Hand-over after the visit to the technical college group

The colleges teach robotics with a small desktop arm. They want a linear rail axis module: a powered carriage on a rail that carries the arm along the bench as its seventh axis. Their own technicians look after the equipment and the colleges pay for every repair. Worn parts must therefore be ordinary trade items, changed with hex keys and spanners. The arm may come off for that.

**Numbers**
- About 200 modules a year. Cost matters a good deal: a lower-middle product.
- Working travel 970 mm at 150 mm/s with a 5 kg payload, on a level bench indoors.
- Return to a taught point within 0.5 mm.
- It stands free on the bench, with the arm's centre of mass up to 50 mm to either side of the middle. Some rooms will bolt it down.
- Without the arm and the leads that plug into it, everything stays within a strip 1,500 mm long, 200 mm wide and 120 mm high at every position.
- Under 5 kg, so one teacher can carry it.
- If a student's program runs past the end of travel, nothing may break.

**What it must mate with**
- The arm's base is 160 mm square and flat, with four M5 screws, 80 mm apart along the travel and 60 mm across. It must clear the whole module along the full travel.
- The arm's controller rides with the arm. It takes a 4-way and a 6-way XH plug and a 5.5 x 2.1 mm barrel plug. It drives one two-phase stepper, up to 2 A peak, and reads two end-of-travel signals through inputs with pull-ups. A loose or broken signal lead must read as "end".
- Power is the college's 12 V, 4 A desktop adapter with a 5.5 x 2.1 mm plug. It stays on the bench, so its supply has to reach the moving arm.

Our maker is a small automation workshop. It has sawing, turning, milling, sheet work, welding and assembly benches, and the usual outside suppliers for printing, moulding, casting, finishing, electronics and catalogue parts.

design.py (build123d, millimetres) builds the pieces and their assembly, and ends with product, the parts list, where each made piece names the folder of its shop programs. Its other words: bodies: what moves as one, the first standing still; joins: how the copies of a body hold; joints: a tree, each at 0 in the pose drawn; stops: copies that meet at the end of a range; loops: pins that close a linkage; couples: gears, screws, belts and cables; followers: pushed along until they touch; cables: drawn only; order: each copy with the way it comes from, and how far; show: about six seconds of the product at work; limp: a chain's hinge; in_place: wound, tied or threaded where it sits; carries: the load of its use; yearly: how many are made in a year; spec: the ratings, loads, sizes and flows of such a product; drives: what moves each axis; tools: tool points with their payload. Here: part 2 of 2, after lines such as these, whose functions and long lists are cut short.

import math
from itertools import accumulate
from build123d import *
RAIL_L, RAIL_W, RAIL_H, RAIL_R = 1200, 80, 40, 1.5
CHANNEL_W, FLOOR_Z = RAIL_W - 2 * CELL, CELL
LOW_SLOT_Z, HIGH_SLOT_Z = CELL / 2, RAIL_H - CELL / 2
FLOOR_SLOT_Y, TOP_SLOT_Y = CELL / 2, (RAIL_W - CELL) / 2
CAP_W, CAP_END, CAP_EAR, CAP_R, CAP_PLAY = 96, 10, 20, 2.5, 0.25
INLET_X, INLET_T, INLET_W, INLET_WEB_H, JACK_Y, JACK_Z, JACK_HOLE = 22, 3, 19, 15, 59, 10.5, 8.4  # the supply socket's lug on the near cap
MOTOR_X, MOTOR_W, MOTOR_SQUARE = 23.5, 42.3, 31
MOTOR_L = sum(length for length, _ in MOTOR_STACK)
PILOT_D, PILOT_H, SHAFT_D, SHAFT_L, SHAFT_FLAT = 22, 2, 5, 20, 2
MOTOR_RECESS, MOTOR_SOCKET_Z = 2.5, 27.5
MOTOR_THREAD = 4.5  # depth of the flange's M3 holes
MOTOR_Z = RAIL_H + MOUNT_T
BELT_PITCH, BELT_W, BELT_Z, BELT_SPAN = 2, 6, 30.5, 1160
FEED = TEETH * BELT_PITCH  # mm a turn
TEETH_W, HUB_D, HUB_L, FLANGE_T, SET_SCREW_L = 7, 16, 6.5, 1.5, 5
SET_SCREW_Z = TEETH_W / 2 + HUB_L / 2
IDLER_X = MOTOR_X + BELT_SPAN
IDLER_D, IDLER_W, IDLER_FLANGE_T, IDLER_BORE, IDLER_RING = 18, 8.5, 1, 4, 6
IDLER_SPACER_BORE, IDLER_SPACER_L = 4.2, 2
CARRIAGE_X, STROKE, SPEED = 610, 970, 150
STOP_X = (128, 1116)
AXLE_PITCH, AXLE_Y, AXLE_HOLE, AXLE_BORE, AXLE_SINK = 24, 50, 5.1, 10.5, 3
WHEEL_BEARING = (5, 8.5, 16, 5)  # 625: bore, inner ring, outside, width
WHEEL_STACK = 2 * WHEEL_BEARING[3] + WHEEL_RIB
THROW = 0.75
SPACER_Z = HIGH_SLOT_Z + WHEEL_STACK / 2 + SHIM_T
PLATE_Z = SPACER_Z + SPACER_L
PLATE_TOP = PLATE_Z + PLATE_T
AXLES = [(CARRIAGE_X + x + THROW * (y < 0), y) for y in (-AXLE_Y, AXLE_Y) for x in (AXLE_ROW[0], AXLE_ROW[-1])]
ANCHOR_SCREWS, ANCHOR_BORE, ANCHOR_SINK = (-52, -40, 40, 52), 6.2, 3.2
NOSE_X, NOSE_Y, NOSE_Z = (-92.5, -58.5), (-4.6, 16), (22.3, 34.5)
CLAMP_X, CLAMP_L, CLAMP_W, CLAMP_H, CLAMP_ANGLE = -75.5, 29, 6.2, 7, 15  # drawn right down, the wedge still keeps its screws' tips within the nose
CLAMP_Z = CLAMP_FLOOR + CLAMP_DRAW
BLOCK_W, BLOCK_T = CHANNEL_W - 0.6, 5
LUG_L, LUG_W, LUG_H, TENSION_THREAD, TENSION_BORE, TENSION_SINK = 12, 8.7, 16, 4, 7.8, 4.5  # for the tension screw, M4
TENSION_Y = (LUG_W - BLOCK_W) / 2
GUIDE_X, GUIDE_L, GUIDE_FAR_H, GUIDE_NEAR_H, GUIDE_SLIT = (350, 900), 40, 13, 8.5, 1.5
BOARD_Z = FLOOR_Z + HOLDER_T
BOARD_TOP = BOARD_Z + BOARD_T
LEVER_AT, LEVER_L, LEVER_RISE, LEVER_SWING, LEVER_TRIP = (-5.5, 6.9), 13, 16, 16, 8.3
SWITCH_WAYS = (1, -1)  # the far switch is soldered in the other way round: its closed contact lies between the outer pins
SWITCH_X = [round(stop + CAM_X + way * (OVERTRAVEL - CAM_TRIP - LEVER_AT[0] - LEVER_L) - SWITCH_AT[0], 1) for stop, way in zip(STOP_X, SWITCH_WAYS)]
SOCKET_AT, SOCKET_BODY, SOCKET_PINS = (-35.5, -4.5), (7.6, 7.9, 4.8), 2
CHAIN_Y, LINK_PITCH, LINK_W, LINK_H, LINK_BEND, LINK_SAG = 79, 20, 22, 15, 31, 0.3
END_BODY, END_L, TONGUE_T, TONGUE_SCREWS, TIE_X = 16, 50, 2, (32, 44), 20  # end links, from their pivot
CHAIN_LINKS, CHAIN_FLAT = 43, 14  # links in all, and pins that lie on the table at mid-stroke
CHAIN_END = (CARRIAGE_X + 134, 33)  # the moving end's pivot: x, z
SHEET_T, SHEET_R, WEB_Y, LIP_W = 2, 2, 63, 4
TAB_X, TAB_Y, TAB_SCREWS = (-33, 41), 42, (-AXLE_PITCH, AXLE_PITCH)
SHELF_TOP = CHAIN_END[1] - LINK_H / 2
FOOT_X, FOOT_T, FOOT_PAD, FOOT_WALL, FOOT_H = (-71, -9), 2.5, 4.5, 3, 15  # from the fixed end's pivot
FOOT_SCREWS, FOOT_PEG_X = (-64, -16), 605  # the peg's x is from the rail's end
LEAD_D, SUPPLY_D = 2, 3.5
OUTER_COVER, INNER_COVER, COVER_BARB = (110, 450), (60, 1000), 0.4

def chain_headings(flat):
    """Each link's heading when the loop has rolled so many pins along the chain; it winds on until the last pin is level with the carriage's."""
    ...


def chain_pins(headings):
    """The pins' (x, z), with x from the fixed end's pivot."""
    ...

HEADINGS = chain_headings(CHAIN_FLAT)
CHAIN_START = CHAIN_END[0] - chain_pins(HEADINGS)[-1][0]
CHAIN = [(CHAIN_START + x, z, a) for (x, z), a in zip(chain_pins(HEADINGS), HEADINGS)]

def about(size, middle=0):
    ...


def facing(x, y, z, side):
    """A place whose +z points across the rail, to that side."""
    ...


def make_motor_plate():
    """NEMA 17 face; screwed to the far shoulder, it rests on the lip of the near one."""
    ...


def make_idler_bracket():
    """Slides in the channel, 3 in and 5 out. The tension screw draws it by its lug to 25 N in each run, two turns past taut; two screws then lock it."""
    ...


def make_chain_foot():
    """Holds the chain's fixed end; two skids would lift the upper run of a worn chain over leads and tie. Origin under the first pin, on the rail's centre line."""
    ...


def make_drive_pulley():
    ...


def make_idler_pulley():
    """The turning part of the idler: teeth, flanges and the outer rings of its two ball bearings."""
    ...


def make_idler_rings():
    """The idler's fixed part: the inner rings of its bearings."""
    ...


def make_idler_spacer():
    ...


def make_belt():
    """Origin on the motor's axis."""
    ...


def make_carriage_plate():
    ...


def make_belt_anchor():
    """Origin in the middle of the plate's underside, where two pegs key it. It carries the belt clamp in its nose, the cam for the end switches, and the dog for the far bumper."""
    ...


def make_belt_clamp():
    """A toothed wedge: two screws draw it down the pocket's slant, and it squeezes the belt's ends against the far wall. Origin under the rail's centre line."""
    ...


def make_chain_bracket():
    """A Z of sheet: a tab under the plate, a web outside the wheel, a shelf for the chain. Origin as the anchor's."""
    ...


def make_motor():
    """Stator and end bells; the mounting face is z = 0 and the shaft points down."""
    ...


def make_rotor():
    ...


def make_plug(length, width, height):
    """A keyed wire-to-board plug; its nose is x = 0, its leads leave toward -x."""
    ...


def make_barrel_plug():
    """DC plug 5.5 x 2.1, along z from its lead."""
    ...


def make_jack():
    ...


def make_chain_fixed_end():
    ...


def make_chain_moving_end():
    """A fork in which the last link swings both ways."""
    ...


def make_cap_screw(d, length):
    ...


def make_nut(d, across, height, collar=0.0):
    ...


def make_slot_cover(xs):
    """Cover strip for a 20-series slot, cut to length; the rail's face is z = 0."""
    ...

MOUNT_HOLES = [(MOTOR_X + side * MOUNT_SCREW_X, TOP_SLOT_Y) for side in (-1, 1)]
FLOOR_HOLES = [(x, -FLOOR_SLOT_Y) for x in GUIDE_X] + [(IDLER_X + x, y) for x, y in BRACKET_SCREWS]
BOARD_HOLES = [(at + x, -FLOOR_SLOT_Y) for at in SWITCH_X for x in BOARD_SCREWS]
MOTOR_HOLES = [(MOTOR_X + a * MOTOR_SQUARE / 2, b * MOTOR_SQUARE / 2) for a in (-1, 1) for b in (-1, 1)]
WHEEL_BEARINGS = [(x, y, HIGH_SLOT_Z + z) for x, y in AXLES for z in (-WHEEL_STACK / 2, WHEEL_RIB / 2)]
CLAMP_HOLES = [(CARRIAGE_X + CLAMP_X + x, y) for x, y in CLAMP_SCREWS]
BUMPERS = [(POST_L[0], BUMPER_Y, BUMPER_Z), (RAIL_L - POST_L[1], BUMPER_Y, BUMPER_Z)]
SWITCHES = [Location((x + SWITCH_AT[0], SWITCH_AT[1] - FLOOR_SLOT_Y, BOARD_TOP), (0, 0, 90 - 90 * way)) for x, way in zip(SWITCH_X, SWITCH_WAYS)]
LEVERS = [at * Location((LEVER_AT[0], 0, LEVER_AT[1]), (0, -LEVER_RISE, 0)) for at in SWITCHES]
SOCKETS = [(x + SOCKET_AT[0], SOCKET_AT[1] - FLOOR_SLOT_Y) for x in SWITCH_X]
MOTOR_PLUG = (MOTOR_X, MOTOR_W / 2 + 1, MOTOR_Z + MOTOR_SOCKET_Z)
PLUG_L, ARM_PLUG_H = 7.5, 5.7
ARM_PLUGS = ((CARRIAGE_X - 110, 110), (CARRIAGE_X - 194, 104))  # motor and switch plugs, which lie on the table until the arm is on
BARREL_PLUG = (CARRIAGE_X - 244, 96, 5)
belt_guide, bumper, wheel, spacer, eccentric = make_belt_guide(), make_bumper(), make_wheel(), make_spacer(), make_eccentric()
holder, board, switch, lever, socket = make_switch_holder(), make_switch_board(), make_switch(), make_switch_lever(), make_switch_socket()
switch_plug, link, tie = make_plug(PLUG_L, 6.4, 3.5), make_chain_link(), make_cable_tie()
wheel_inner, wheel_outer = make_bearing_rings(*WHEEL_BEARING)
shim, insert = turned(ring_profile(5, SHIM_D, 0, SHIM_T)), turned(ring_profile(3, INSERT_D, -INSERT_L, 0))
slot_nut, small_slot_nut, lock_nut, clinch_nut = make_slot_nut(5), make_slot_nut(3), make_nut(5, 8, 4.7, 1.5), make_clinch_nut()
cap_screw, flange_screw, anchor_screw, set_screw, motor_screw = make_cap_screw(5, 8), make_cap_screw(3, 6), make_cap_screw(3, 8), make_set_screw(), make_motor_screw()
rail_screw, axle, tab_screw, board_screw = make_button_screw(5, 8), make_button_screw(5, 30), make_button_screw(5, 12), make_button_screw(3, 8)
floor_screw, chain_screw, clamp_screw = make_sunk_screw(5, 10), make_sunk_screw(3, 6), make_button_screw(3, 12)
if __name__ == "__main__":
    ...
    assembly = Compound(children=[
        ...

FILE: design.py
        *[Location((x, y, FLOOR_Z)) * slot_nut for x, y in FLOOR_HOLES],  # Slot nut
        *[facing(CHAIN_START + x, RAIL_W / 2, LOW_SLOT_Z, 1) * slot_nut for x in FOOT_SCREWS],  # Slot nut
        *[Location((x, y, FLOOR_Z)) * small_slot_nut for x, y in BOARD_HOLES],  # Small slot nut
        facing(OUTER_COVER[0], RAIL_W / 2, LOW_SLOT_Z, 1) * make_slot_cover(OUTER_COVER),  # Outer slot cover-1
        facing(INNER_COVER[0], -CHANNEL_W / 2, HIGH_SLOT_Z, 1) * make_slot_cover(INNER_COVER),  # Inner slot cover-1
        Location((MOTOR_X, 0, RAIL_H)) * make_motor_plate(),  # Motor plate-1
        *[Location((x, y, MOTOR_Z)) * rail_screw for x, y in MOUNT_HOLES],  # Rail screw
        Location((MOTOR_X, 0, MOTOR_Z)) * make_motor(),  # Motor stator-1
        Location((MOTOR_X, 0, MOTOR_Z)) * make_rotor(),  # Motor rotor-1
        *[Location((x, y, MOTOR_Z + MOTOR_L - MOTOR_RECESS)) * motor_screw for x, y in MOTOR_HOLES],  # Motor tie screw
        *[Location((x, y, RAIL_H), (180, 0, 0)) * flange_screw for x, y in MOTOR_HOLES],  # Motor screw
        Location(MOTOR_PLUG, (0, 0, -90)) * make_plug(PLUG_L, 13.9, 4.5),  # Motor plug-1
        Location((MOTOR_X, 0, BELT_Z)) * make_drive_pulley(),  # Drive pulley-1
        Location((MOTOR_X + SHAFT_FLAT + SET_SCREW_L, 0, BELT_Z + SET_SCREW_Z), (0, 90, 0)) * set_screw,  # Set screw-1
        Location((MOTOR_X, -SHAFT_D / 2 - SET_SCREW_L, BELT_Z + SET_SCREW_Z), (90, 0, 0)) * set_screw,  # Set screw-2
        Location((MOTOR_X, 0, BELT_Z)) * make_belt(),  # Belt-1
        Location((IDLER_X, 0, FLOOR_Z)) * make_idler_bracket(),  # Idler bracket-1
        Location((IDLER_X, 0, BELT_Z)) * make_idler_pulley(),  # Idler pulley-1
        Location((IDLER_X, 0, BELT_Z)) * make_idler_rings(),  # Idler bearing inner-1
        Location((IDLER_X, 0, BELT_Z + IDLER_W / 2)) * make_idler_spacer(),  # Idler spacer-1
        Location((IDLER_X, 0, BELT_Z + IDLER_W / 2 + IDLER_SPACER_L)) * make_cap_screw(IDLER_BORE, 16),  # Idler axle-1
        Location((RAIL_L + CAP_END - TENSION_SINK, TENSION_Y, BELT_Z), (0, 90, 0)) * make_cap_screw(TENSION_THREAD, 20),  # Tension screw-1
        *[Location((x, 0, FLOOR_Z)) * belt_guide for x in GUIDE_X],  # Belt guide
        *[Location((x, y, FLOOR_Z + BLOCK_T)) * floor_screw for x, y in FLOOR_HOLES],  # Floor screw
        *[Location((x, -FLOOR_SLOT_Y, FLOOR_Z)) * holder for x in SWITCH_X],  # Switch holder
        *[Location((x, -FLOOR_SLOT_Y, BOARD_Z)) * board for x in SWITCH_X],  # Switch board
        *[Location((x, y, BOARD_TOP)) * board_screw for x, y in BOARD_HOLES],  # Board screw
        *[at * switch for at in SWITCHES],  # End switch
        *[at * lever for at in LEVERS],  # Switch lever
        *[Location((x, y, BOARD_TOP)) * socket for x, y in SOCKETS],  # Switch socket
        *[Location((x - 1, y, BOARD_TOP + SOCKET_BODY[2] / 2)) * switch_plug for x, y in SOCKETS],  # Switch plug
        Location((CARRIAGE_X, 0, PLATE_Z)) * make_carriage_plate(),  # Carriage plate-1
        *[Location((x, y, HIGH_SLOT_Z)) * wheel for x, y in AXLES],  # V wheel
        *[Location(at) * wheel_inner for at in WHEEL_BEARINGS],  # Wheel bearing inner
        *[Location(at) * wheel_outer for at in WHEEL_BEARINGS],  # Wheel bearing outer
        *[Location((x, y, z + WHEEL_BEARING[3])) * shim for x, y, z in WHEEL_BEARINGS],  # Shim
        *[Location((x - THROW, y, SPACER_Z)) * eccentric for x, y in AXLES[:2]],  # Eccentric spacer
        *[Location((x, y, SPACER_Z)) * spacer for x, y in AXLES[2:]],  # Plain spacer
        *[Location((x, y, PLATE_TOP - AXLE_SINK)) * axle for x, y in AXLES],  # Axle bolt
        *[Location((x, y, HIGH_SLOT_Z - WHEEL_STACK / 2), (180, 0, 0)) * lock_nut for x, y in AXLES],  # Lock nut
        Location((CARRIAGE_X, 0, PLATE_Z)) * make_belt_anchor(),  # Belt anchor-1
        *[Location((CARRIAGE_X + x, 0, PLATE_Z)) * insert for x in ANCHOR_SCREWS],  # Insert
        *[Location((CARRIAGE_X + x, 0, PLATE_TOP - ANCHOR_SINK)) * anchor_screw for x in ANCHOR_SCREWS],  # Anchor screw
        Location((CARRIAGE_X + CLAMP_X, 0, CLAMP_Z)) * make_belt_clamp(),  # Belt clamp-1
        *[Location((x, y, NOSE_Z[0]), (180, 0, 0)) * insert for x, y in CLAMP_HOLES],  # Insert
        *[Location((x, y, CLAMP_Z + CLAMP_H)) * clamp_screw for x, y in CLAMP_HOLES],  # Clamp screw
        Location((CARRIAGE_X, 0, PLATE_Z)) * make_chain_bracket(),  # Chain bracket-1
        *[Location((CARRIAGE_X + x, AXLE_Y, PLATE_TOP - AXLE_SINK)) * tab_screw for x in TAB_SCREWS],  # Bracket screw
        *[Location((CARRIAGE_X + x, AXLE_Y, PLATE_Z - SHEET_T), (180, 0, 0)) * lock_nut for x in TAB_SCREWS],  # Lock nut
        Location((CHAIN_START, 0, 0)) * make_chain_foot(),  # Chain foot-1
        *[facing(CHAIN_START + x, RAIL_W / 2 + FOOT_WALL, LOW_SLOT_Z, 1) * rail_screw for x in FOOT_SCREWS],  # Rail screw
        *[Location((CHAIN_START - x, CHAIN_Y, FOOT_PAD)) * insert for x in TONGUE_SCREWS],  # Insert
        Location((INLET_X, JACK_Y, JACK_Z), (0, -90, 0)) * make_jack(),  # Supply socket-1
        Location(Plane((INLET_X + INLET_T, JACK_Y, JACK_Z), (0, 1, 0), (1, 0, 0))) * make_nut(8, 13, 4),  # Socket nut-1
        Location((CHAIN_START, CHAIN_Y, LINK_H / 2)) * make_chain_fixed_end(),  # Chain fixed end-1
        *[Location((x, CHAIN_Y, z), (0, -a, 0)) * link for x, z, a in CHAIN],  # Chain link
        Location((CHAIN_END[0], CHAIN_Y, CHAIN_END[1])) * make_chain_moving_end(),  # Chain moving end-1
        *[Location((CHAIN_START - x, CHAIN_Y, FOOT_PAD + TONGUE_T)) * chain_screw for x in TONGUE_SCREWS],  # Chain screw
        *[Location((CHAIN_END[0] - x, CHAIN_Y, SHELF_TOP + TONGUE_T)) * chain_screw for x in TONGUE_SCREWS],  # Chain screw
        *[Location((CHAIN_END[0] - x, CHAIN_Y, SHELF_TOP - SHEET_T), (180, 0, 0)) * clinch_nut for x in TONGUE_SCREWS],  # Clinch nut
        *[Location((x - TIE_X, CHAIN_Y, z)) * tie for x, z in ((CHAIN_START, FOOT_PAD), (CHAIN_END[0], SHELF_TOP))],  # Cable tie
        Location((*ARM_PLUGS[0], ARM_PLUG_H / 2), (0, 0, 180)) * make_plug(PLUG_L, 11, ARM_PLUG_H),  # Arm motor plug-1
        Location((*ARM_PLUGS[1], ARM_PLUG_H / 2), (0, 0, 180)) * make_plug(PLUG_L, 16, ARM_PLUG_H),  # Arm switch plug-1
        Location(BARREL_PLUG, (0, -90, 0)) * make_barrel_plug(),  # Arm supply plug-1
    ])


# ---------------------------------------------------------------- product

def copies(name, *numbers):
    return [f"{name}-{n}" for n in numbers]


def put(names, way=None, travel=30):
    return {"put": [names] if isinstance(names, str) else names, **({"from": way, "travel": travel} if way else {})}


def bends(headings):
    return [b - a for a, b in zip([0, *headings], headings)]


def tapped(d, pitch, start, end):
    return {"male": False, "d": d, "pitch": pitch, "from": start, "to": end}


UP, DOWN, AHEAD, BACK, FAR, NEAR = [0, 0, 1], [0, 0, -1], [1, 0, 0], [-1, 0, 0], [0, 1, 0], [0, -1, 0]
LINKS, BENDS = range(1, CHAIN_LINKS + 1), bends(HEADINGS)
STEPPER = "NEMA 17 stepper motor 42 x 33, 1.8 deg, 1.3 A, 0.28 N m"
DRAG_CHAIN = "drag chain 10 x 15 R38, self-supporting, snap-open bars, with end links"
IDLER = "GT2 idler pulley, 20 teeth, 4 bore, for 6 mm belt, with two ball bearings"
MICROSWITCH = "lever microswitch D2F-01L, 30 V 0.1 A"
BLACK_ALUMINIUM, BLACK_PLASTIC, BLACK_STEEL = "black anodised", "black plastic", "blackened steel"
TRAVEL = [x - CARRIAGE_X for x in STOP_X]
HOME_FLAT, FAR_FLAT = CHAIN_FLAT - 11.9, CHAIN_FLAT + 11.9  # the chain's loop just past the two switches


def wheel_group(n):
    low, high = 2 * n - 1, 2 * n
    return {"group": f"wheel {n}", "steps": [
        put(f"V wheel-{n}"), put([f"Wheel bearing outer-{low}", f"Wheel bearing inner-{low}"], DOWN), put(f"Shim-{low}", UP),
        put([f"Wheel bearing outer-{high}", f"Wheel bearing inner-{high}"], UP)]}


def board_group(n):
    return {"group": f"board {n}", "steps": [put(f"Switch board-{n}"), put([f"End switch-{n}", f"Switch lever-{n}"], UP), put(f"Switch socket-{n}", UP)]}


def stroke(start, end, steps_a_link=4):
    """The carriage runs while the chain's loop rolls from one pin to another, half as far."""
    count, moves = round(abs(end - start) * steps_a_link), []
    for k in range(1, count + 1):
        headings = chain_headings(start + (end - start) * k / count)
        pins = {f"pin {n}": bend - drawn for n, bend, drawn in zip(LINKS[:-1], bends(headings), BENDS)}
        moves.append({"move": {"travel": CHAIN_START + chain_pins(headings)[-1][0] - CHAIN_END[0], **pins}, "seconds": round(2 * LINK_PITCH / steps_a_link / SPEED, 3), "steady": True})
    return moves


def on(body, *points):
    """Points of a lead on one body, each (x, y, z, direction)."""
    return [[body, [x, y, z], list(way)] for x, y, z, way in points]


def along_slot(depth, height, lane, d):
    """Along the lower far slot, so deep in it and so far above its middle; then over the chain's foot to its lane in the chain."""
    y, z, leave = RAIL_W / 2 - depth, LOW_SLOT_Z + height, CHAIN_START - 140 - 4 * lane
    return on("frame", (OUTER_COVER[0], y, z, AHEAD), (leave - 18, y, z, AHEAD), (leave, RAIL_W / 2 + 0.5, LOW_SLOT_Z + 0.7 * height, (1, 0.45, 0)),
              (CHAIN_START - 78, CHAIN_Y - 5 + 1.2 * lane, 8.5, (1, 0.45, 0))) + through_chain(lane, d)


def along_rail(column, row, lane):
    """One of four leads: through the groove in the near cap's ear, and down into the slot beside the supply lead."""
    groove, (depth, height) = (GROOVE_YS[column], GROOVE_ZS[row]), SLOT_PLACES[column]
    height *= 2 * row - 1
    return on("frame", (GROOVE_X, *groove, AHEAD), (CAP_EAR + 2, *groove, AHEAD), (48, groove[0], groove[1] - 3, (1, 0, -0.25)),
              (72, groove[0] - 1, LOW_SLOT_Z + 1.3 * (2 * row - 1), (1, -0.15, -0.1)), (90, RAIL_W / 2 - depth + 1.7, LOW_SLOT_Z + 0.7 * height, (1, -0.15, 0))) + along_slot(depth, height, lane, LEAD_D)


def round_rail_end(column):
    """A switch lead's quarter turn in the near cap's room."""
    r = GROOVE_YS[column] - GROOVE_TURN_Y
    return on("frame", *((GROOVE_X - r * math.cos(a), GROOVE_TURN_Y + r * math.sin(a), GROOVE_ZS[0], (math.sin(a), math.cos(a), 0)) for a in (0, math.pi / 4)))


def through_chain(lane, d):
    """Along the fixed end's tongue, link by link, to the tie on the moving end."""
    y, lift = CHAIN_Y + lane, TONGUE_T + d / 2 + 0.1
    way = on("frame", (CHAIN_START - END_L - 2, y, FOOT_PAD + lift, AHEAD), (CHAIN_START - TIE_X + 4, y, FOOT_PAD + lift, AHEAD))
    for n, (x, z, a) in zip(LINKS, CHAIN):
        dx, dz = math.cos(math.radians(a)), math.sin(math.radians(a))
        way += on(f"link {n}", (x + dx * LINK_PITCH / 2, y, z + dz * LINK_PITCH / 2, (dx, 0, dz)))
    return way + on("carriage", (CHAIN_END[0] - TIE_X, y, SHELF_TOP + lift, BACK))


def loose(*points):
    """The free end beside the carriage; x from the carriage's middle."""
    return on("carriage", *((CARRIAGE_X + x, y, z, way) for x, y, z, way in points))


def into_arm_plug(n, offset):
    x, y = ARM_PLUGS[n]
    return on("carriage", (x + PLUG_L, y + offset, ARM_PLUG_H / 2, BACK))


GROOVE_X, GROOVE_TURN_Y = 2.8, 34.8
GROOVE_YS, GROOVE_ZS = about(2.4, RAIL_W / 2 + 2.8), about(2.4, RAIL_H / 2)  # four leads, two by two, in the cap's groove
SLOT_PLACES, SUPPLY_DEPTH = ((3.9, 2.85), (2.1, 1.3)), 4.5  # and round the supply lead in the rail's slot: depth and height
PLUG_BACK, SOCKET_Z = MOTOR_PLUG[1] + PLUG_L, BOARD_TOP + SOCKET_BODY[2] / 2
MOTOR_A = [*on("frame", (MOTOR_X - 3, PLUG_BACK, MOTOR_PLUG[2], FAR), (13, 37, 67.5, (-1, 0, -0.5)), (1, 32.5, 55, (-0.55, -0.2, -1)), (-3.5, 32.5, 39, (-0.2, 0.25, -1)),
               (-4.8, 37.5, 28, (0.1, 0.6, -1)), (-2.3, 40.5, 23, (1, 0.5, -0.9))),
           *along_rail(0, 1, 2.8),
           *loose((92, 82, 39, (-1, 0, 0.7)), (54, 85, 47, (-1, 0.1, 0)), (12, 89, 44, (-1, 0.15, -0.2)), (-28, 98, 28, (-1, 0.25, -0.6)), (-48, 105, 8, (-0.7, 0.15, -1)), (-70, 107.5, 1, BACK)),
           *into_arm_plug(0, -2.5)]
MOTOR_B = [*on("frame", (MOTOR_X + 3, PLUG_BACK, MOTOR_PLUG[2], FAR), (16, 39, 68.5, (-1, 0, -0.4)), (0.5, 35, 55, (-0.6, -0.2, -1)), (-3.5, 35, 39, (-0.2, 0.25, -1)),
               (-4.8, 40, 28, (0.1, 0.6, -1)), (-2.3, 43, 23, (1, 0.5, -0.9))),
           *along_rail(1, 1, 5.1),
           *loose((92, 84.5, 36, (-1, 0, 0.5)), (50, 87, 42, (-1, 0.1, 0)), (2, 89, 39, (-1, 0.2, -0.3)), (-14, 98, 18, (-0.8, 0.5, -0.8)), (-50, 112, 1, BACK)), *into_arm_plug(0, 2.5)]
HOME_LEAD = [*on("frame", (SOCKETS[0][0] - 1 - PLUG_L, SOCKETS[0][1], SOCKET_Z, BACK), (8, -14.5, 24, BACK), (-3.5, -2, 21.5, (0, 1, -0.1))),
             *round_rail_end(0), *along_rail(0, 0, -1.8),
             *loose((94, 77, 39, (-1, 0, 0.8)), (56, 79.5, 48, (-1, 0.1, 0)), (6, 84, 48, (-1, 0.2, -0.1)), (-40, 92, 30, (-1, 0.1, -0.3)), (-70, 96, 21, (-1, 0.1, -0.9)), (-80, 97, 8, (-0.4, 0, -1)),
                    (-96, 98, 1, BACK), (-150, 99, 1, BACK)), *into_arm_plug(1, -3)]
FAR_LEAD = [*on("frame", (SOCKETS[1][0] - 1 - PLUG_L, SOCKETS[1][1], SOCKET_Z, BACK), (SOCKETS[1][0] - 32, -CHANNEL_W / 2, HIGH_SLOT_Z - 2, (-1, -0.35, 0.05)),
                (SOCKETS[1][0] - 60, -CHANNEL_W / 2 - 4, HIGH_SLOT_Z, BACK), (50, -CHANNEL_W / 2 - 4, HIGH_SLOT_Z, BACK), (8, -17, 27.5, (-1, 0, -0.2)), (-6, -3, 22.5, (0, 1, -0.15))),
            *round_rail_end(1), *along_rail(1, 0, 0.5),
            *loose((94, 79.5, 40, (-1, 0, 0.8)), (56, 82, 50, (-1, 0.1, 0)), (8, 86, 50, (-1, 0.15, -0.1)), (-40, 94, 32, (-1, 0.1, -0.3)), (-72, 98, 22, (-1, 0.1, -0.9)), (-82, 99, 8, (-0.4, 0, -1)),
                   (-98, 101, 1, BACK), (-150, 101.5, 1, BACK)), *into_arm_plug(1, 3)]
SUPPLY_LEAD = [*on("frame", (INLET_X + 13, JACK_Y, JACK_Z, AHEAD), (52, 47, LOW_SLOT_Z, (1, -1.4, 0)), (72, RAIL_W / 2 - SUPPLY_DEPTH, LOW_SLOT_Z, AHEAD)),
               *along_slot(SUPPLY_DEPTH, 0, -4.7, SUPPLY_D),
               *loose((88, 75, 35, (-1, 0.1, 0.3)), (54, 81, 37, (-1, 0.25, 0)), (16, 90, 32, (-1, 0.1, -0.4)), (-14, 94, 12, (-1, 0, -0.6)), (-50, 93, SUPPLY_D / 2, BACK),
                      (-205, 93, SUPPLY_D / 2, BACK)), *on("carriage", (*BARREL_PLUG, BACK))]

product = {
    "name": "Linear rail axis module",
    "yearly": 200,
    "pieces": {
        "Rail": {"folder": "rail", "material": "aluminium 6063-T6", "finish": "aluminium"},
        "End cap": {"folder": "end_cap", "material": "PA12", "finish": "white plastic"},
        "Far end cap": {"folder": "far_end_cap", "material": "PA12", "finish": "white plastic"},
        "Motor plate": {"folder": "motor_plate", "material": "aluminium 5052-H32", "finish": BLACK_ALUMINIUM},
        "Idler bracket": {"folder": "idler_bracket", "material": "aluminium 6061-T6", "finish": BLACK_ALUMINIUM},
        "Belt guide": {"folder": "belt_guide", "material": "PA12", "finish": BLACK_PLASTIC},
        "Switch holder": {"folder": "switch_holder", "material": "PA12", "finish": BLACK_PLASTIC},
        "Switch board": {"folder": "switch_board", "material": "FR4", "finish": "green plastic"},
        "Carriage plate": {"folder": "carriage_plate", "material": "aluminium 6061-T6", "finish": BLACK_ALUMINIUM},
        "Belt anchor": {"folder": "belt_anchor", "material": "PA12", "finish": BLACK_PLASTIC},
        "Belt clamp": {"folder": "belt_clamp", "material": "aluminium 6061-T6", "finish": BLACK_ALUMINIUM},
        "Chain bracket": {"folder": "chain_bracket", "material": "structural steel S355", "finish": BLACK_STEEL},
        "Chain foot": {"folder": "chain_foot", "material": "PA12", "finish": BLACK_PLASTIC},
        "Motor stator": {"bought": STEPPER, "material": "steel", "finish": "black paint", "grams": 165,
                         "threads": [tapped(3, 0.5, [x - MOTOR_X, y, 0], [x - MOTOR_X, y, MOTOR_THREAD]) for x, y in MOTOR_HOLES]},
        "Motor rotor": {"bought": STEPPER, "material": "steel", "finish": "steel", "grams": 49},
        "Motor tie screw": {"bought": STEPPER, "material": "steel", "finish": "zinc steel", "grams": 1.5},
        "Drive pulley": {"bought": "GT2 pulley, 20 teeth, 5 bore, for 6 mm belt", "material": "aluminium 6061-T6", "finish": "aluminium",
                         "threads": [tapped(3, 0.5, [x * HUB_D / 2, y * HUB_D / 2, SET_SCREW_Z], [x * SHAFT_FLAT, y * SHAFT_FLAT, SET_SCREW_Z]) for x, y in ((1, 0), (0, -1))]},
        "Idler pulley": {"bought": IDLER, "material": "aluminium 6061-T6", "finish": "aluminium"},
        "Idler bearing inner": {"bought": IDLER, "material": "steel", "finish": "steel"},
        "Idler spacer": {"bought": "round spacer 4.2 x 6 x 2", "material": "stainless steel 303", "finish": "stainless steel"},
        "V wheel": {"bought": "solid V wheel 24 x 10.2 for V-slot, takes two 625 bearings", "material": "PC", "finish": "clear"},
        "Plain spacer": {"bought": "V-slot wheel spacer 5.1 x 10 x 6", "material": "aluminium 6061-T6", "finish": "aluminium"},
        "Eccentric spacer": {"bought": "V-slot eccentric spacer, 6 mm, 10 across flats", "material": "stainless steel 303", "finish": "stainless steel"},
        "Bumper": {"bought": "push-in rubber buffer 8 x 5, for a 4 mm hole, 80 Shore A", "material": "rubber NBR", "finish": "black rubber"},
        "Belt": {"bought": "GT2 toothed belt, 6 wide, glass cords", "material": "rubber CR", "finish": "black rubber", "grams": 19},
        "Chain fixed end": {"bought": DRAG_CHAIN, "material": "PA6", "finish": BLACK_PLASTIC},
        "Chain link": {"bought": DRAG_CHAIN, "material": "PA6", "finish": BLACK_PLASTIC},
        "Chain moving end": {"bought": DRAG_CHAIN, "material": "PA6", "finish": BLACK_PLASTIC},
        "Outer slot cover": {"bought": "slot cover strip, 20 series, 340 long", "material": "TPE", "finish": "grey plastic"},
        "Inner slot cover": {"bought": "slot cover strip, 20 series, 940 long", "material": "TPE", "finish": "grey plastic"},
        "Cable tie": {"bought": "cable tie 2.5 x 100", "material": "PA6", "finish": BLACK_PLASTIC},
        "End switch": {"bought": MICROSWITCH, "material": "PBT-GF30", "finish": BLACK_PLASTIC, "grams": 0.5},
        "Switch lever": {"bought": MICROSWITCH, "material": "stainless steel 304", "finish": "stainless steel", "grams": 0.1},
        "Switch socket": {"bought": "JST PH socket S3B-PH-K, 2 A", "material": "PA6", "finish": "white plastic"},
        "Switch plug": {"bought": "JST PH plug PHR-3, 2 A", "material": "PA6", "finish": "white plastic"},
        "Motor plug": {"bought": "JST PH plug PHR-6, 2 A", "material": "PA6", "finish": BLACK_PLASTIC},
        "Arm motor plug": {"bought": "JST XH plug XHP-4, 3 A", "material": "PA6", "finish": "white plastic"},
        "Arm switch plug": {"bought": "JST XH plug XHP-6, 3 A", "material": "PA6", "finish": "white plastic"},
        "Arm supply plug": {"bought": "DC barrel plug 5.5 x 2.1, 12 V 5 A", "material": "PVC", "finish": BLACK_PLASTIC, "grams": 5},
        "Supply socket": {"bought": "JACK 5.5x2.1"},
        "Socket nut": {"bought": "ISO4035 M8x1"},
        "Wheel bearing inner": {"bought": "BEARING 625"},
        "Wheel bearing outer": {"bought": "BEARING 625"},
        "Shim": {"bought": "precision shim washer 5 x 8 x 1", "material": "steel", "finish": "steel"},
        "Slot nut": {"bought": "spring-ball T-slot nut M5, 20 series", "material": "steel", "finish": "zinc steel", "threads": [tapped(5, 0.8, [0, 0, -0.8], [0, 0, -5])]},
        "Small slot nut": {"bought": "spring-ball T-slot nut M3, 20 series", "material": "steel", "finish": "zinc steel", "threads": [tapped(3, 0.5, [0, 0, -0.8], [0, 0, -5])]},
        "Cap screw": {"bought": "ISO4762 M5x8", "finish": BLACK_STEEL},
        "Rail screw": {"bought": "ISO7380 M5x8", "finish": BLACK_STEEL},
        "Motor screw": {"bought": "ISO4762 M3x6"},
        "Set screw": {"bought": "ISO4026 M3x5", "finish": BLACK_STEEL},
        "Idler axle": {"bought": "ISO4762 M4x16", "finish": BLACK_STEEL},
        "Floor screw": {"bought": "ISO10642 M5x10"},
        "Board screw": {"bought": "ISO7380 M3x8"},
        "Axle bolt": {"bought": "ISO7380 M5x30", "finish": BLACK_STEEL},
        "Bracket screw": {"bought": "ISO7380 M5x12", "finish": BLACK_STEEL},
        "Anchor screw": {"bought": "ISO4762 M3x8", "finish": BLACK_STEEL},
        "Clamp screw": {"bought": "ISO7380 M3x12", "finish": BLACK_STEEL},
        "Tension screw": {"bought": "ISO4762 M4x20", "finish": BLACK_STEEL},
        "Chain screw": {"bought": "ISO10642 M3x6", "finish": BLACK_STEEL},
        "Lock nut": {"bought": "ISO7040 M5"},
        "Clinch nut": {"bought": "CLINCH M3"},
        "Insert": {"bought": "INSERT M3x4"},
    },
    "bodies": {
        "frame": ["Rail-1"],
        "carriage": ["Carriage plate-1", "Belt anchor-1", "Belt clamp-1", "Chain bracket-1", "Chain moving end-1", "Cable tie-2", "Arm motor plug-1", "Arm switch plug-1", "Arm supply plug-1",
                     *copies("Wheel bearing inner", *range(1, 9)), *copies("Shim", *range(1, 9)), *copies("Lock nut", *range(1, 7)), *copies("Insert", *range(1, 7)),
                     *(c for name in ("Axle bolt", "Anchor screw") for c in copies(name, 1, 2, 3, 4)),
                     *(c for name in ("Eccentric spacer", "Plain spacer", "Clamp screw", "Bracket screw", "Clinch nut") for c in copies(name, 1, 2)), *copies("Chain screw", 3, 4)],
        "rotor": ["Motor rotor-1", "Drive pulley-1", *copies("Set screw", 1, 2)],
        "idler": ["Idler pulley-1"],
        **{f"wheel {n}": [f"V wheel-{n}", *copies("Wheel bearing outer", 2 * n - 1, 2 * n)] for n in (1, 2, 3, 4)},
        **{f"lever {n}": [f"Switch lever-{n}"] for n in (1, 2)},
        **{f"link {n}": [f"Chain link-{n}"] for n in LINKS},
    },
    # The bumpers' stems are 0.2 larger than their holes.
    # The motor's screws, the set screws, the clamp screws and the idler's axle go in with thread locker; the wheels' axles and the chain bracket have lock nuts.
    "joins": [
        ["Bumper-1", "End cap-1", "press"], ["Bumper-2", "Far end cap-1", "press"],
        *([f"Wheel bearing outer-{n}", f"V wheel-{(n + 1) // 2}", "press"] for n in range(1, 9)),
        *([f"Insert-{n}", "Belt anchor-1", "press"] for n in range(1, 7)),
        *([f"Insert-{n}", "Chain foot-1", "press"] for n in (7, 8)),
        *([f"Clinch nut-{n}", "Chain bracket-1", "press"] for n in (1, 2)),
        *([f"{name}-{n}", f"Switch board-{n}", "solder"] for name in ("End switch", "Switch socket") for n in (1, 2)),
        *([f"Switch plug-{n}", f"Switch socket-{n}", "press"] for n in (1, 2)),
        ["Motor plug-1", "Motor stator-1", "press"],
        ["Outer slot cover-1", "Rail-1", "snap"], ["Inner slot cover-1", "Rail-1", "snap"],
        ["Cable tie-1", "Chain fixed end-1", "tie"], ["Cable tie-2", "Chain moving end-1", "tie"],
    ],
    "joints": [
        {"name": "travel", "type": "slide", "on": "frame", "moves": "carriage", "at": [CARRIAGE_X, 0, HIGH_SLOT_Z], "axis": AHEAD, "range": TRAVEL},
        {"name": "motor", "type": "hinge", "on": "frame", "moves": "rotor", "at": [MOTOR_X, 0, MOTOR_Z], "axis": UP},
        {"name": "idler", "type": "hinge", "on": "frame", "moves": "idler", "at": [IDLER_X, 0, BELT_Z], "axis": UP},
        *({"name": f"wheel {n}", "type": "hinge", "on": "carriage", "moves": f"wheel {n}", "at": [x, y, HIGH_SLOT_Z], "axis": UP} for n, (x, y) in enumerate(AXLES, 1)),
        *({"name": f"lever {n}", "type": "hinge", "on": "frame", "moves": f"lever {n}", "at": list(at.position), "axis": [0, way, 0], "range": [0, LEVER_SWING]}
          for n, at, way in zip((1, 2), LEVERS, SWITCH_WAYS)),
        *({"name": f"pin {n}", "type": "hinge", "on": f"link {n - 1}" if n > 1 else "frame", "moves": f"link {n}", "at": [x, CHAIN_Y, z], "axis": NEAR,
           "range": [-LINK_SAG - bend, LINK_BEND - bend], "limp": True} for n, (x, z, _), bend in zip(LINKS, CHAIN, BENDS)),
    ],
    "loops": [{"between": [f"link {LINKS[-1]}", "carriage"], "at": [CHAIN_END[0], CHAIN_Y, CHAIN_END[1]], "axis": NEAR}],
    "stops": [{"joint": "travel", "at": at, "between": ["Belt anchor-1", f"Bumper-{n}"]} for n, at in enumerate(TRAVEL, 1)],

    "couples": [
        {"follows": "motor", "drive": "travel", "ratio": -360 / FEED, "between": ["Drive pulley-1", "Belt clamp-1"], "belt": "Belt-1"},
        {"follows": "idler", "drive": "motor", "between": ["Idler pulley-1", "Drive pulley-1"], "belt": "Belt-1"},
        *({"follows": f"wheel {n}", "drive": "travel", "between": [f"V wheel-{n}", "Rail-1"], "friction": True} for n in (1, 2, 3, 4)),
    ],
    "followers": [{"joint": f"lever {n}", "between": [f"Switch lever-{n}", "Belt anchor-1"], "toward": -1} for n in (1, 2)],
    "drives": [{"joint": "travel", "by": ["Motor stator-1", "Motor rotor-1"], "rated": 31, "peak": 44, "speed": SPEED}],  # 0.20 N m running and 0.28 holding, on a pitch radius of 6.37
    # Standing free, it carries the payload with its centre up to 50 from the rail's centre line (it tips at 77); beyond that the user bolts the rail down.
    "tools": [{"on": "Carriage plate-1", "at": [CARRIAGE_X, 0, PLATE_TOP], "payload_kg": 5}],
    "carries": [{"on": ["Carriage plate-1"], "newtons": 50}],
    # The arm's controller rides on the carriage and is left out: the leads end in the three plugs that go into it.
    # 12 V, 4 A: desktop adapter -> Supply socket -> supply lead (2 x 0.5 mm2, its tags sleeved) -> Arm supply plug -> controller. The adapter limits the current.
    # Motor, 1.3 A a phase: the controller's stepper driver (12 V, 2 A peak) -> Arm motor plug -> red pair (phase A) and dark pair (phase B), 2 x 0.14 mm2 each -> Motor plug.
    #   The controller's stop button cuts that driver. There is no brake, encoder or fan.
    # 5 V, 10 mA: controller -> Arm switch plug (a way for each core) -> two pale leads (5 V, ground, signal) -> Switch plugs -> the home and far boards.
    #   Each signal goes to an input of its own, pulled up by 4k7 in the controller and held low by the switch's closed contact. An open contact, a broken
    #   signal or ground core, or a loose plug reads as the end. The 5 V core feeds only the lamp: the switch works without it.
    # All five leads are finished on the bench, and are laid into slots and opened chain from the side; none is threaded.
    "cables": [
        {"d": LEAD_D, "finish": "#8c1f24 plastic", "through": MOTOR_A},
        {"d": LEAD_D, "finish": "black plastic", "through": MOTOR_B},
        {"d": LEAD_D, "finish": "#d9bdb4 plastic", "through": HOME_LEAD},
        {"d": LEAD_D, "finish": "#d9bdb4 plastic", "through": FAR_LEAD},
        {"d": SUPPLY_D, "finish": "black plastic", "through": SUPPLY_LEAD},
    ],
    "order": [
        put("Rail-1"),
        put(copies("Slot nut", 15, 16, 12), AHEAD, 700), put(copies("Slot nut", 11), BACK, 370),
        put(copies("Small slot nut", 1, 2), BACK, 130), put(copies("Small slot nut", 3, 4), AHEAD, 130),
        put(copies("Slot nut", 13, 14), AHEAD, 80), put(copies("Slot nut", 9, 10), BACK, 50),
        put("Inner slot cover-1", FAR, 8),  # over the far switch's lead, which is laid in first but is no step of the order
        put(copies("Belt guide", 1, 2), UP), put(copies("Floor screw", 1, 2), UP),
        {"group": "foot", "steps": [put("Chain foot-1"), put(copies("Insert", 7, 8), UP)]},
        put("@foot", FAR), put(copies("Rail screw", 3, 4), FAR, 60),
        put("Chain fixed end-1", UP), put(copies("Chain screw", 1, 2), UP),
        *({"put": [link], "in_place": "opened"} for link in [*copies("Chain link", *LINKS), "Chain moving end-1"]),  # each link's cheeks spring over the last one's pins
        *(wheel_group(n) for n in (1, 2, 3, 4)),
        {"group": "anchor", "steps": [put("Belt anchor-1"), put(copies("Insert", 1, 2, 3, 4), UP), put(copies("Insert", 5, 6), DOWN)]},
        {"group": "carriage", "steps": [
            put("Carriage plate-1"), put(copies("Eccentric spacer", 1, 2), DOWN), put(copies("Axle bolt", 1, 2, 3, 4), UP, 40), put(copies("Plain spacer", 1, 2), DOWN),
            put("Chain bracket-1", DOWN), put(copies("Clinch nut", 1, 2), DOWN), put(copies("Bracket screw", 1, 2), UP), put(copies("Lock nut", 5, 6), DOWN),
            put(copies("Shim", 2, 4, 6, 8), DOWN), *(put(f"@wheel {n}", DOWN) for n in (1, 2, 3, 4)), put(copies("Lock nut", 1, 2, 3, 4), DOWN),
            put("@anchor", DOWN), put(copies("Anchor screw", 1, 2, 3, 4), UP)]},
        put("@carriage", BACK, 750), put(copies("Chain screw", 3, 4), UP),
        put(copies("Switch holder", 1, 2), UP), board_group(1), board_group(2), put("@board 1", UP), put("@board 2", UP),
        put(copies("Board screw", 1, 2, 3, 4), UP), put(copies("Switch plug", 1, 2), BACK, 10),
        {"group": "motor", "steps": [
            put(["Motor stator-1", "Motor rotor-1", *copies("Motor tie screw", 1, 2, 3, 4)]), put("Motor plate-1", DOWN), put(copies("Motor screw", 1, 2, 3, 4), DOWN),
            put("Drive pulley-1", DOWN), put("Set screw-1", AHEAD), put("Set screw-2", NEAR)]},
        put("@motor", UP), put(copies("Rail screw", 1, 2), UP, 40), put("Motor plug-1", FAR),
        {"group": "idler", "steps": [put("Idler bracket-1"), put(["Idler pulley-1", "Idler bearing inner-1"], UP), put("Idler spacer-1", UP), put("Idler axle-1", UP)]},
        put("@idler", UP), put(copies("Floor screw", 3, 4), UP),  # left slack until the belt is tensioned
        {"put": ["Belt-1"], "in_place": "threaded"},  # round both pulleys and under the plate; its ends drop into the anchor's open nose
        put("Belt clamp-1", UP), put(copies("Clamp screw", 1, 2), UP),
        {"group": "near cap", "steps": [put("End cap-1"), put("Bumper-1", AHEAD), put("Supply socket-1", BACK, 40), put("Socket nut-1", AHEAD, 15)]},
        {"group": "far cap", "steps": [put("Far end cap-1"), put("Bumper-2", BACK)]},
        put(copies("Slot nut", 1, 2, 3, 4), BACK), put(copies("Slot nut", 5, 6, 7, 8), AHEAD),
        put("@near cap", BACK, 50), put("@far cap", AHEAD, 40), put(copies("Cap screw", 1, 2, 5, 6), NEAR), put(copies("Cap screw", 3, 4, 7, 8), FAR),
        put("Tension screw-1", AHEAD),
        put("Outer slot cover-1", FAR, 8),  # over the five leads, which now go into slot and chain but are no step of the order
        {"put": copies("Cable tie", 1, 2), "in_place": "tied"},
        put(["Arm motor plug-1", "Arm switch plug-1", "Arm supply plug-1"], UP),
    ],
    "show": [*stroke(CHAIN_FLAT, HOME_FLAT), *stroke(HOME_FLAT, FAR_FLAT), *stroke(FAR_FLAT, CHAIN_FLAT)],
    "spec": {
        "grams": 3500,
        "size": [RAIL_L + 2 * CAP_END, None, None],
        "volts": 12,
        "mates": [["Motor plate-1", "NEMA 17"]],
        "loads": [{"on": "Chain bracket-1", "newtons": 100, "way": DOWN, "at": [CHAIN_END[0] - sum(TONGUE_SCREWS) / 2, CHAIN_Y, SHELF_TOP]},  # a hand on the chain's end
                  *({"on": cap, "newtons": 160, "way": way, "at": list(at)} for cap, way, at in zip(("End cap-1", "Far end cap-1"), (BACK, AHEAD), BUMPERS))],  # a run into a bumper
        "work": [{"drive": "motor", "by": "motor", "out": "travel", "travel": STROKE, "newtons": 25, "rated": 200}],
    },
}
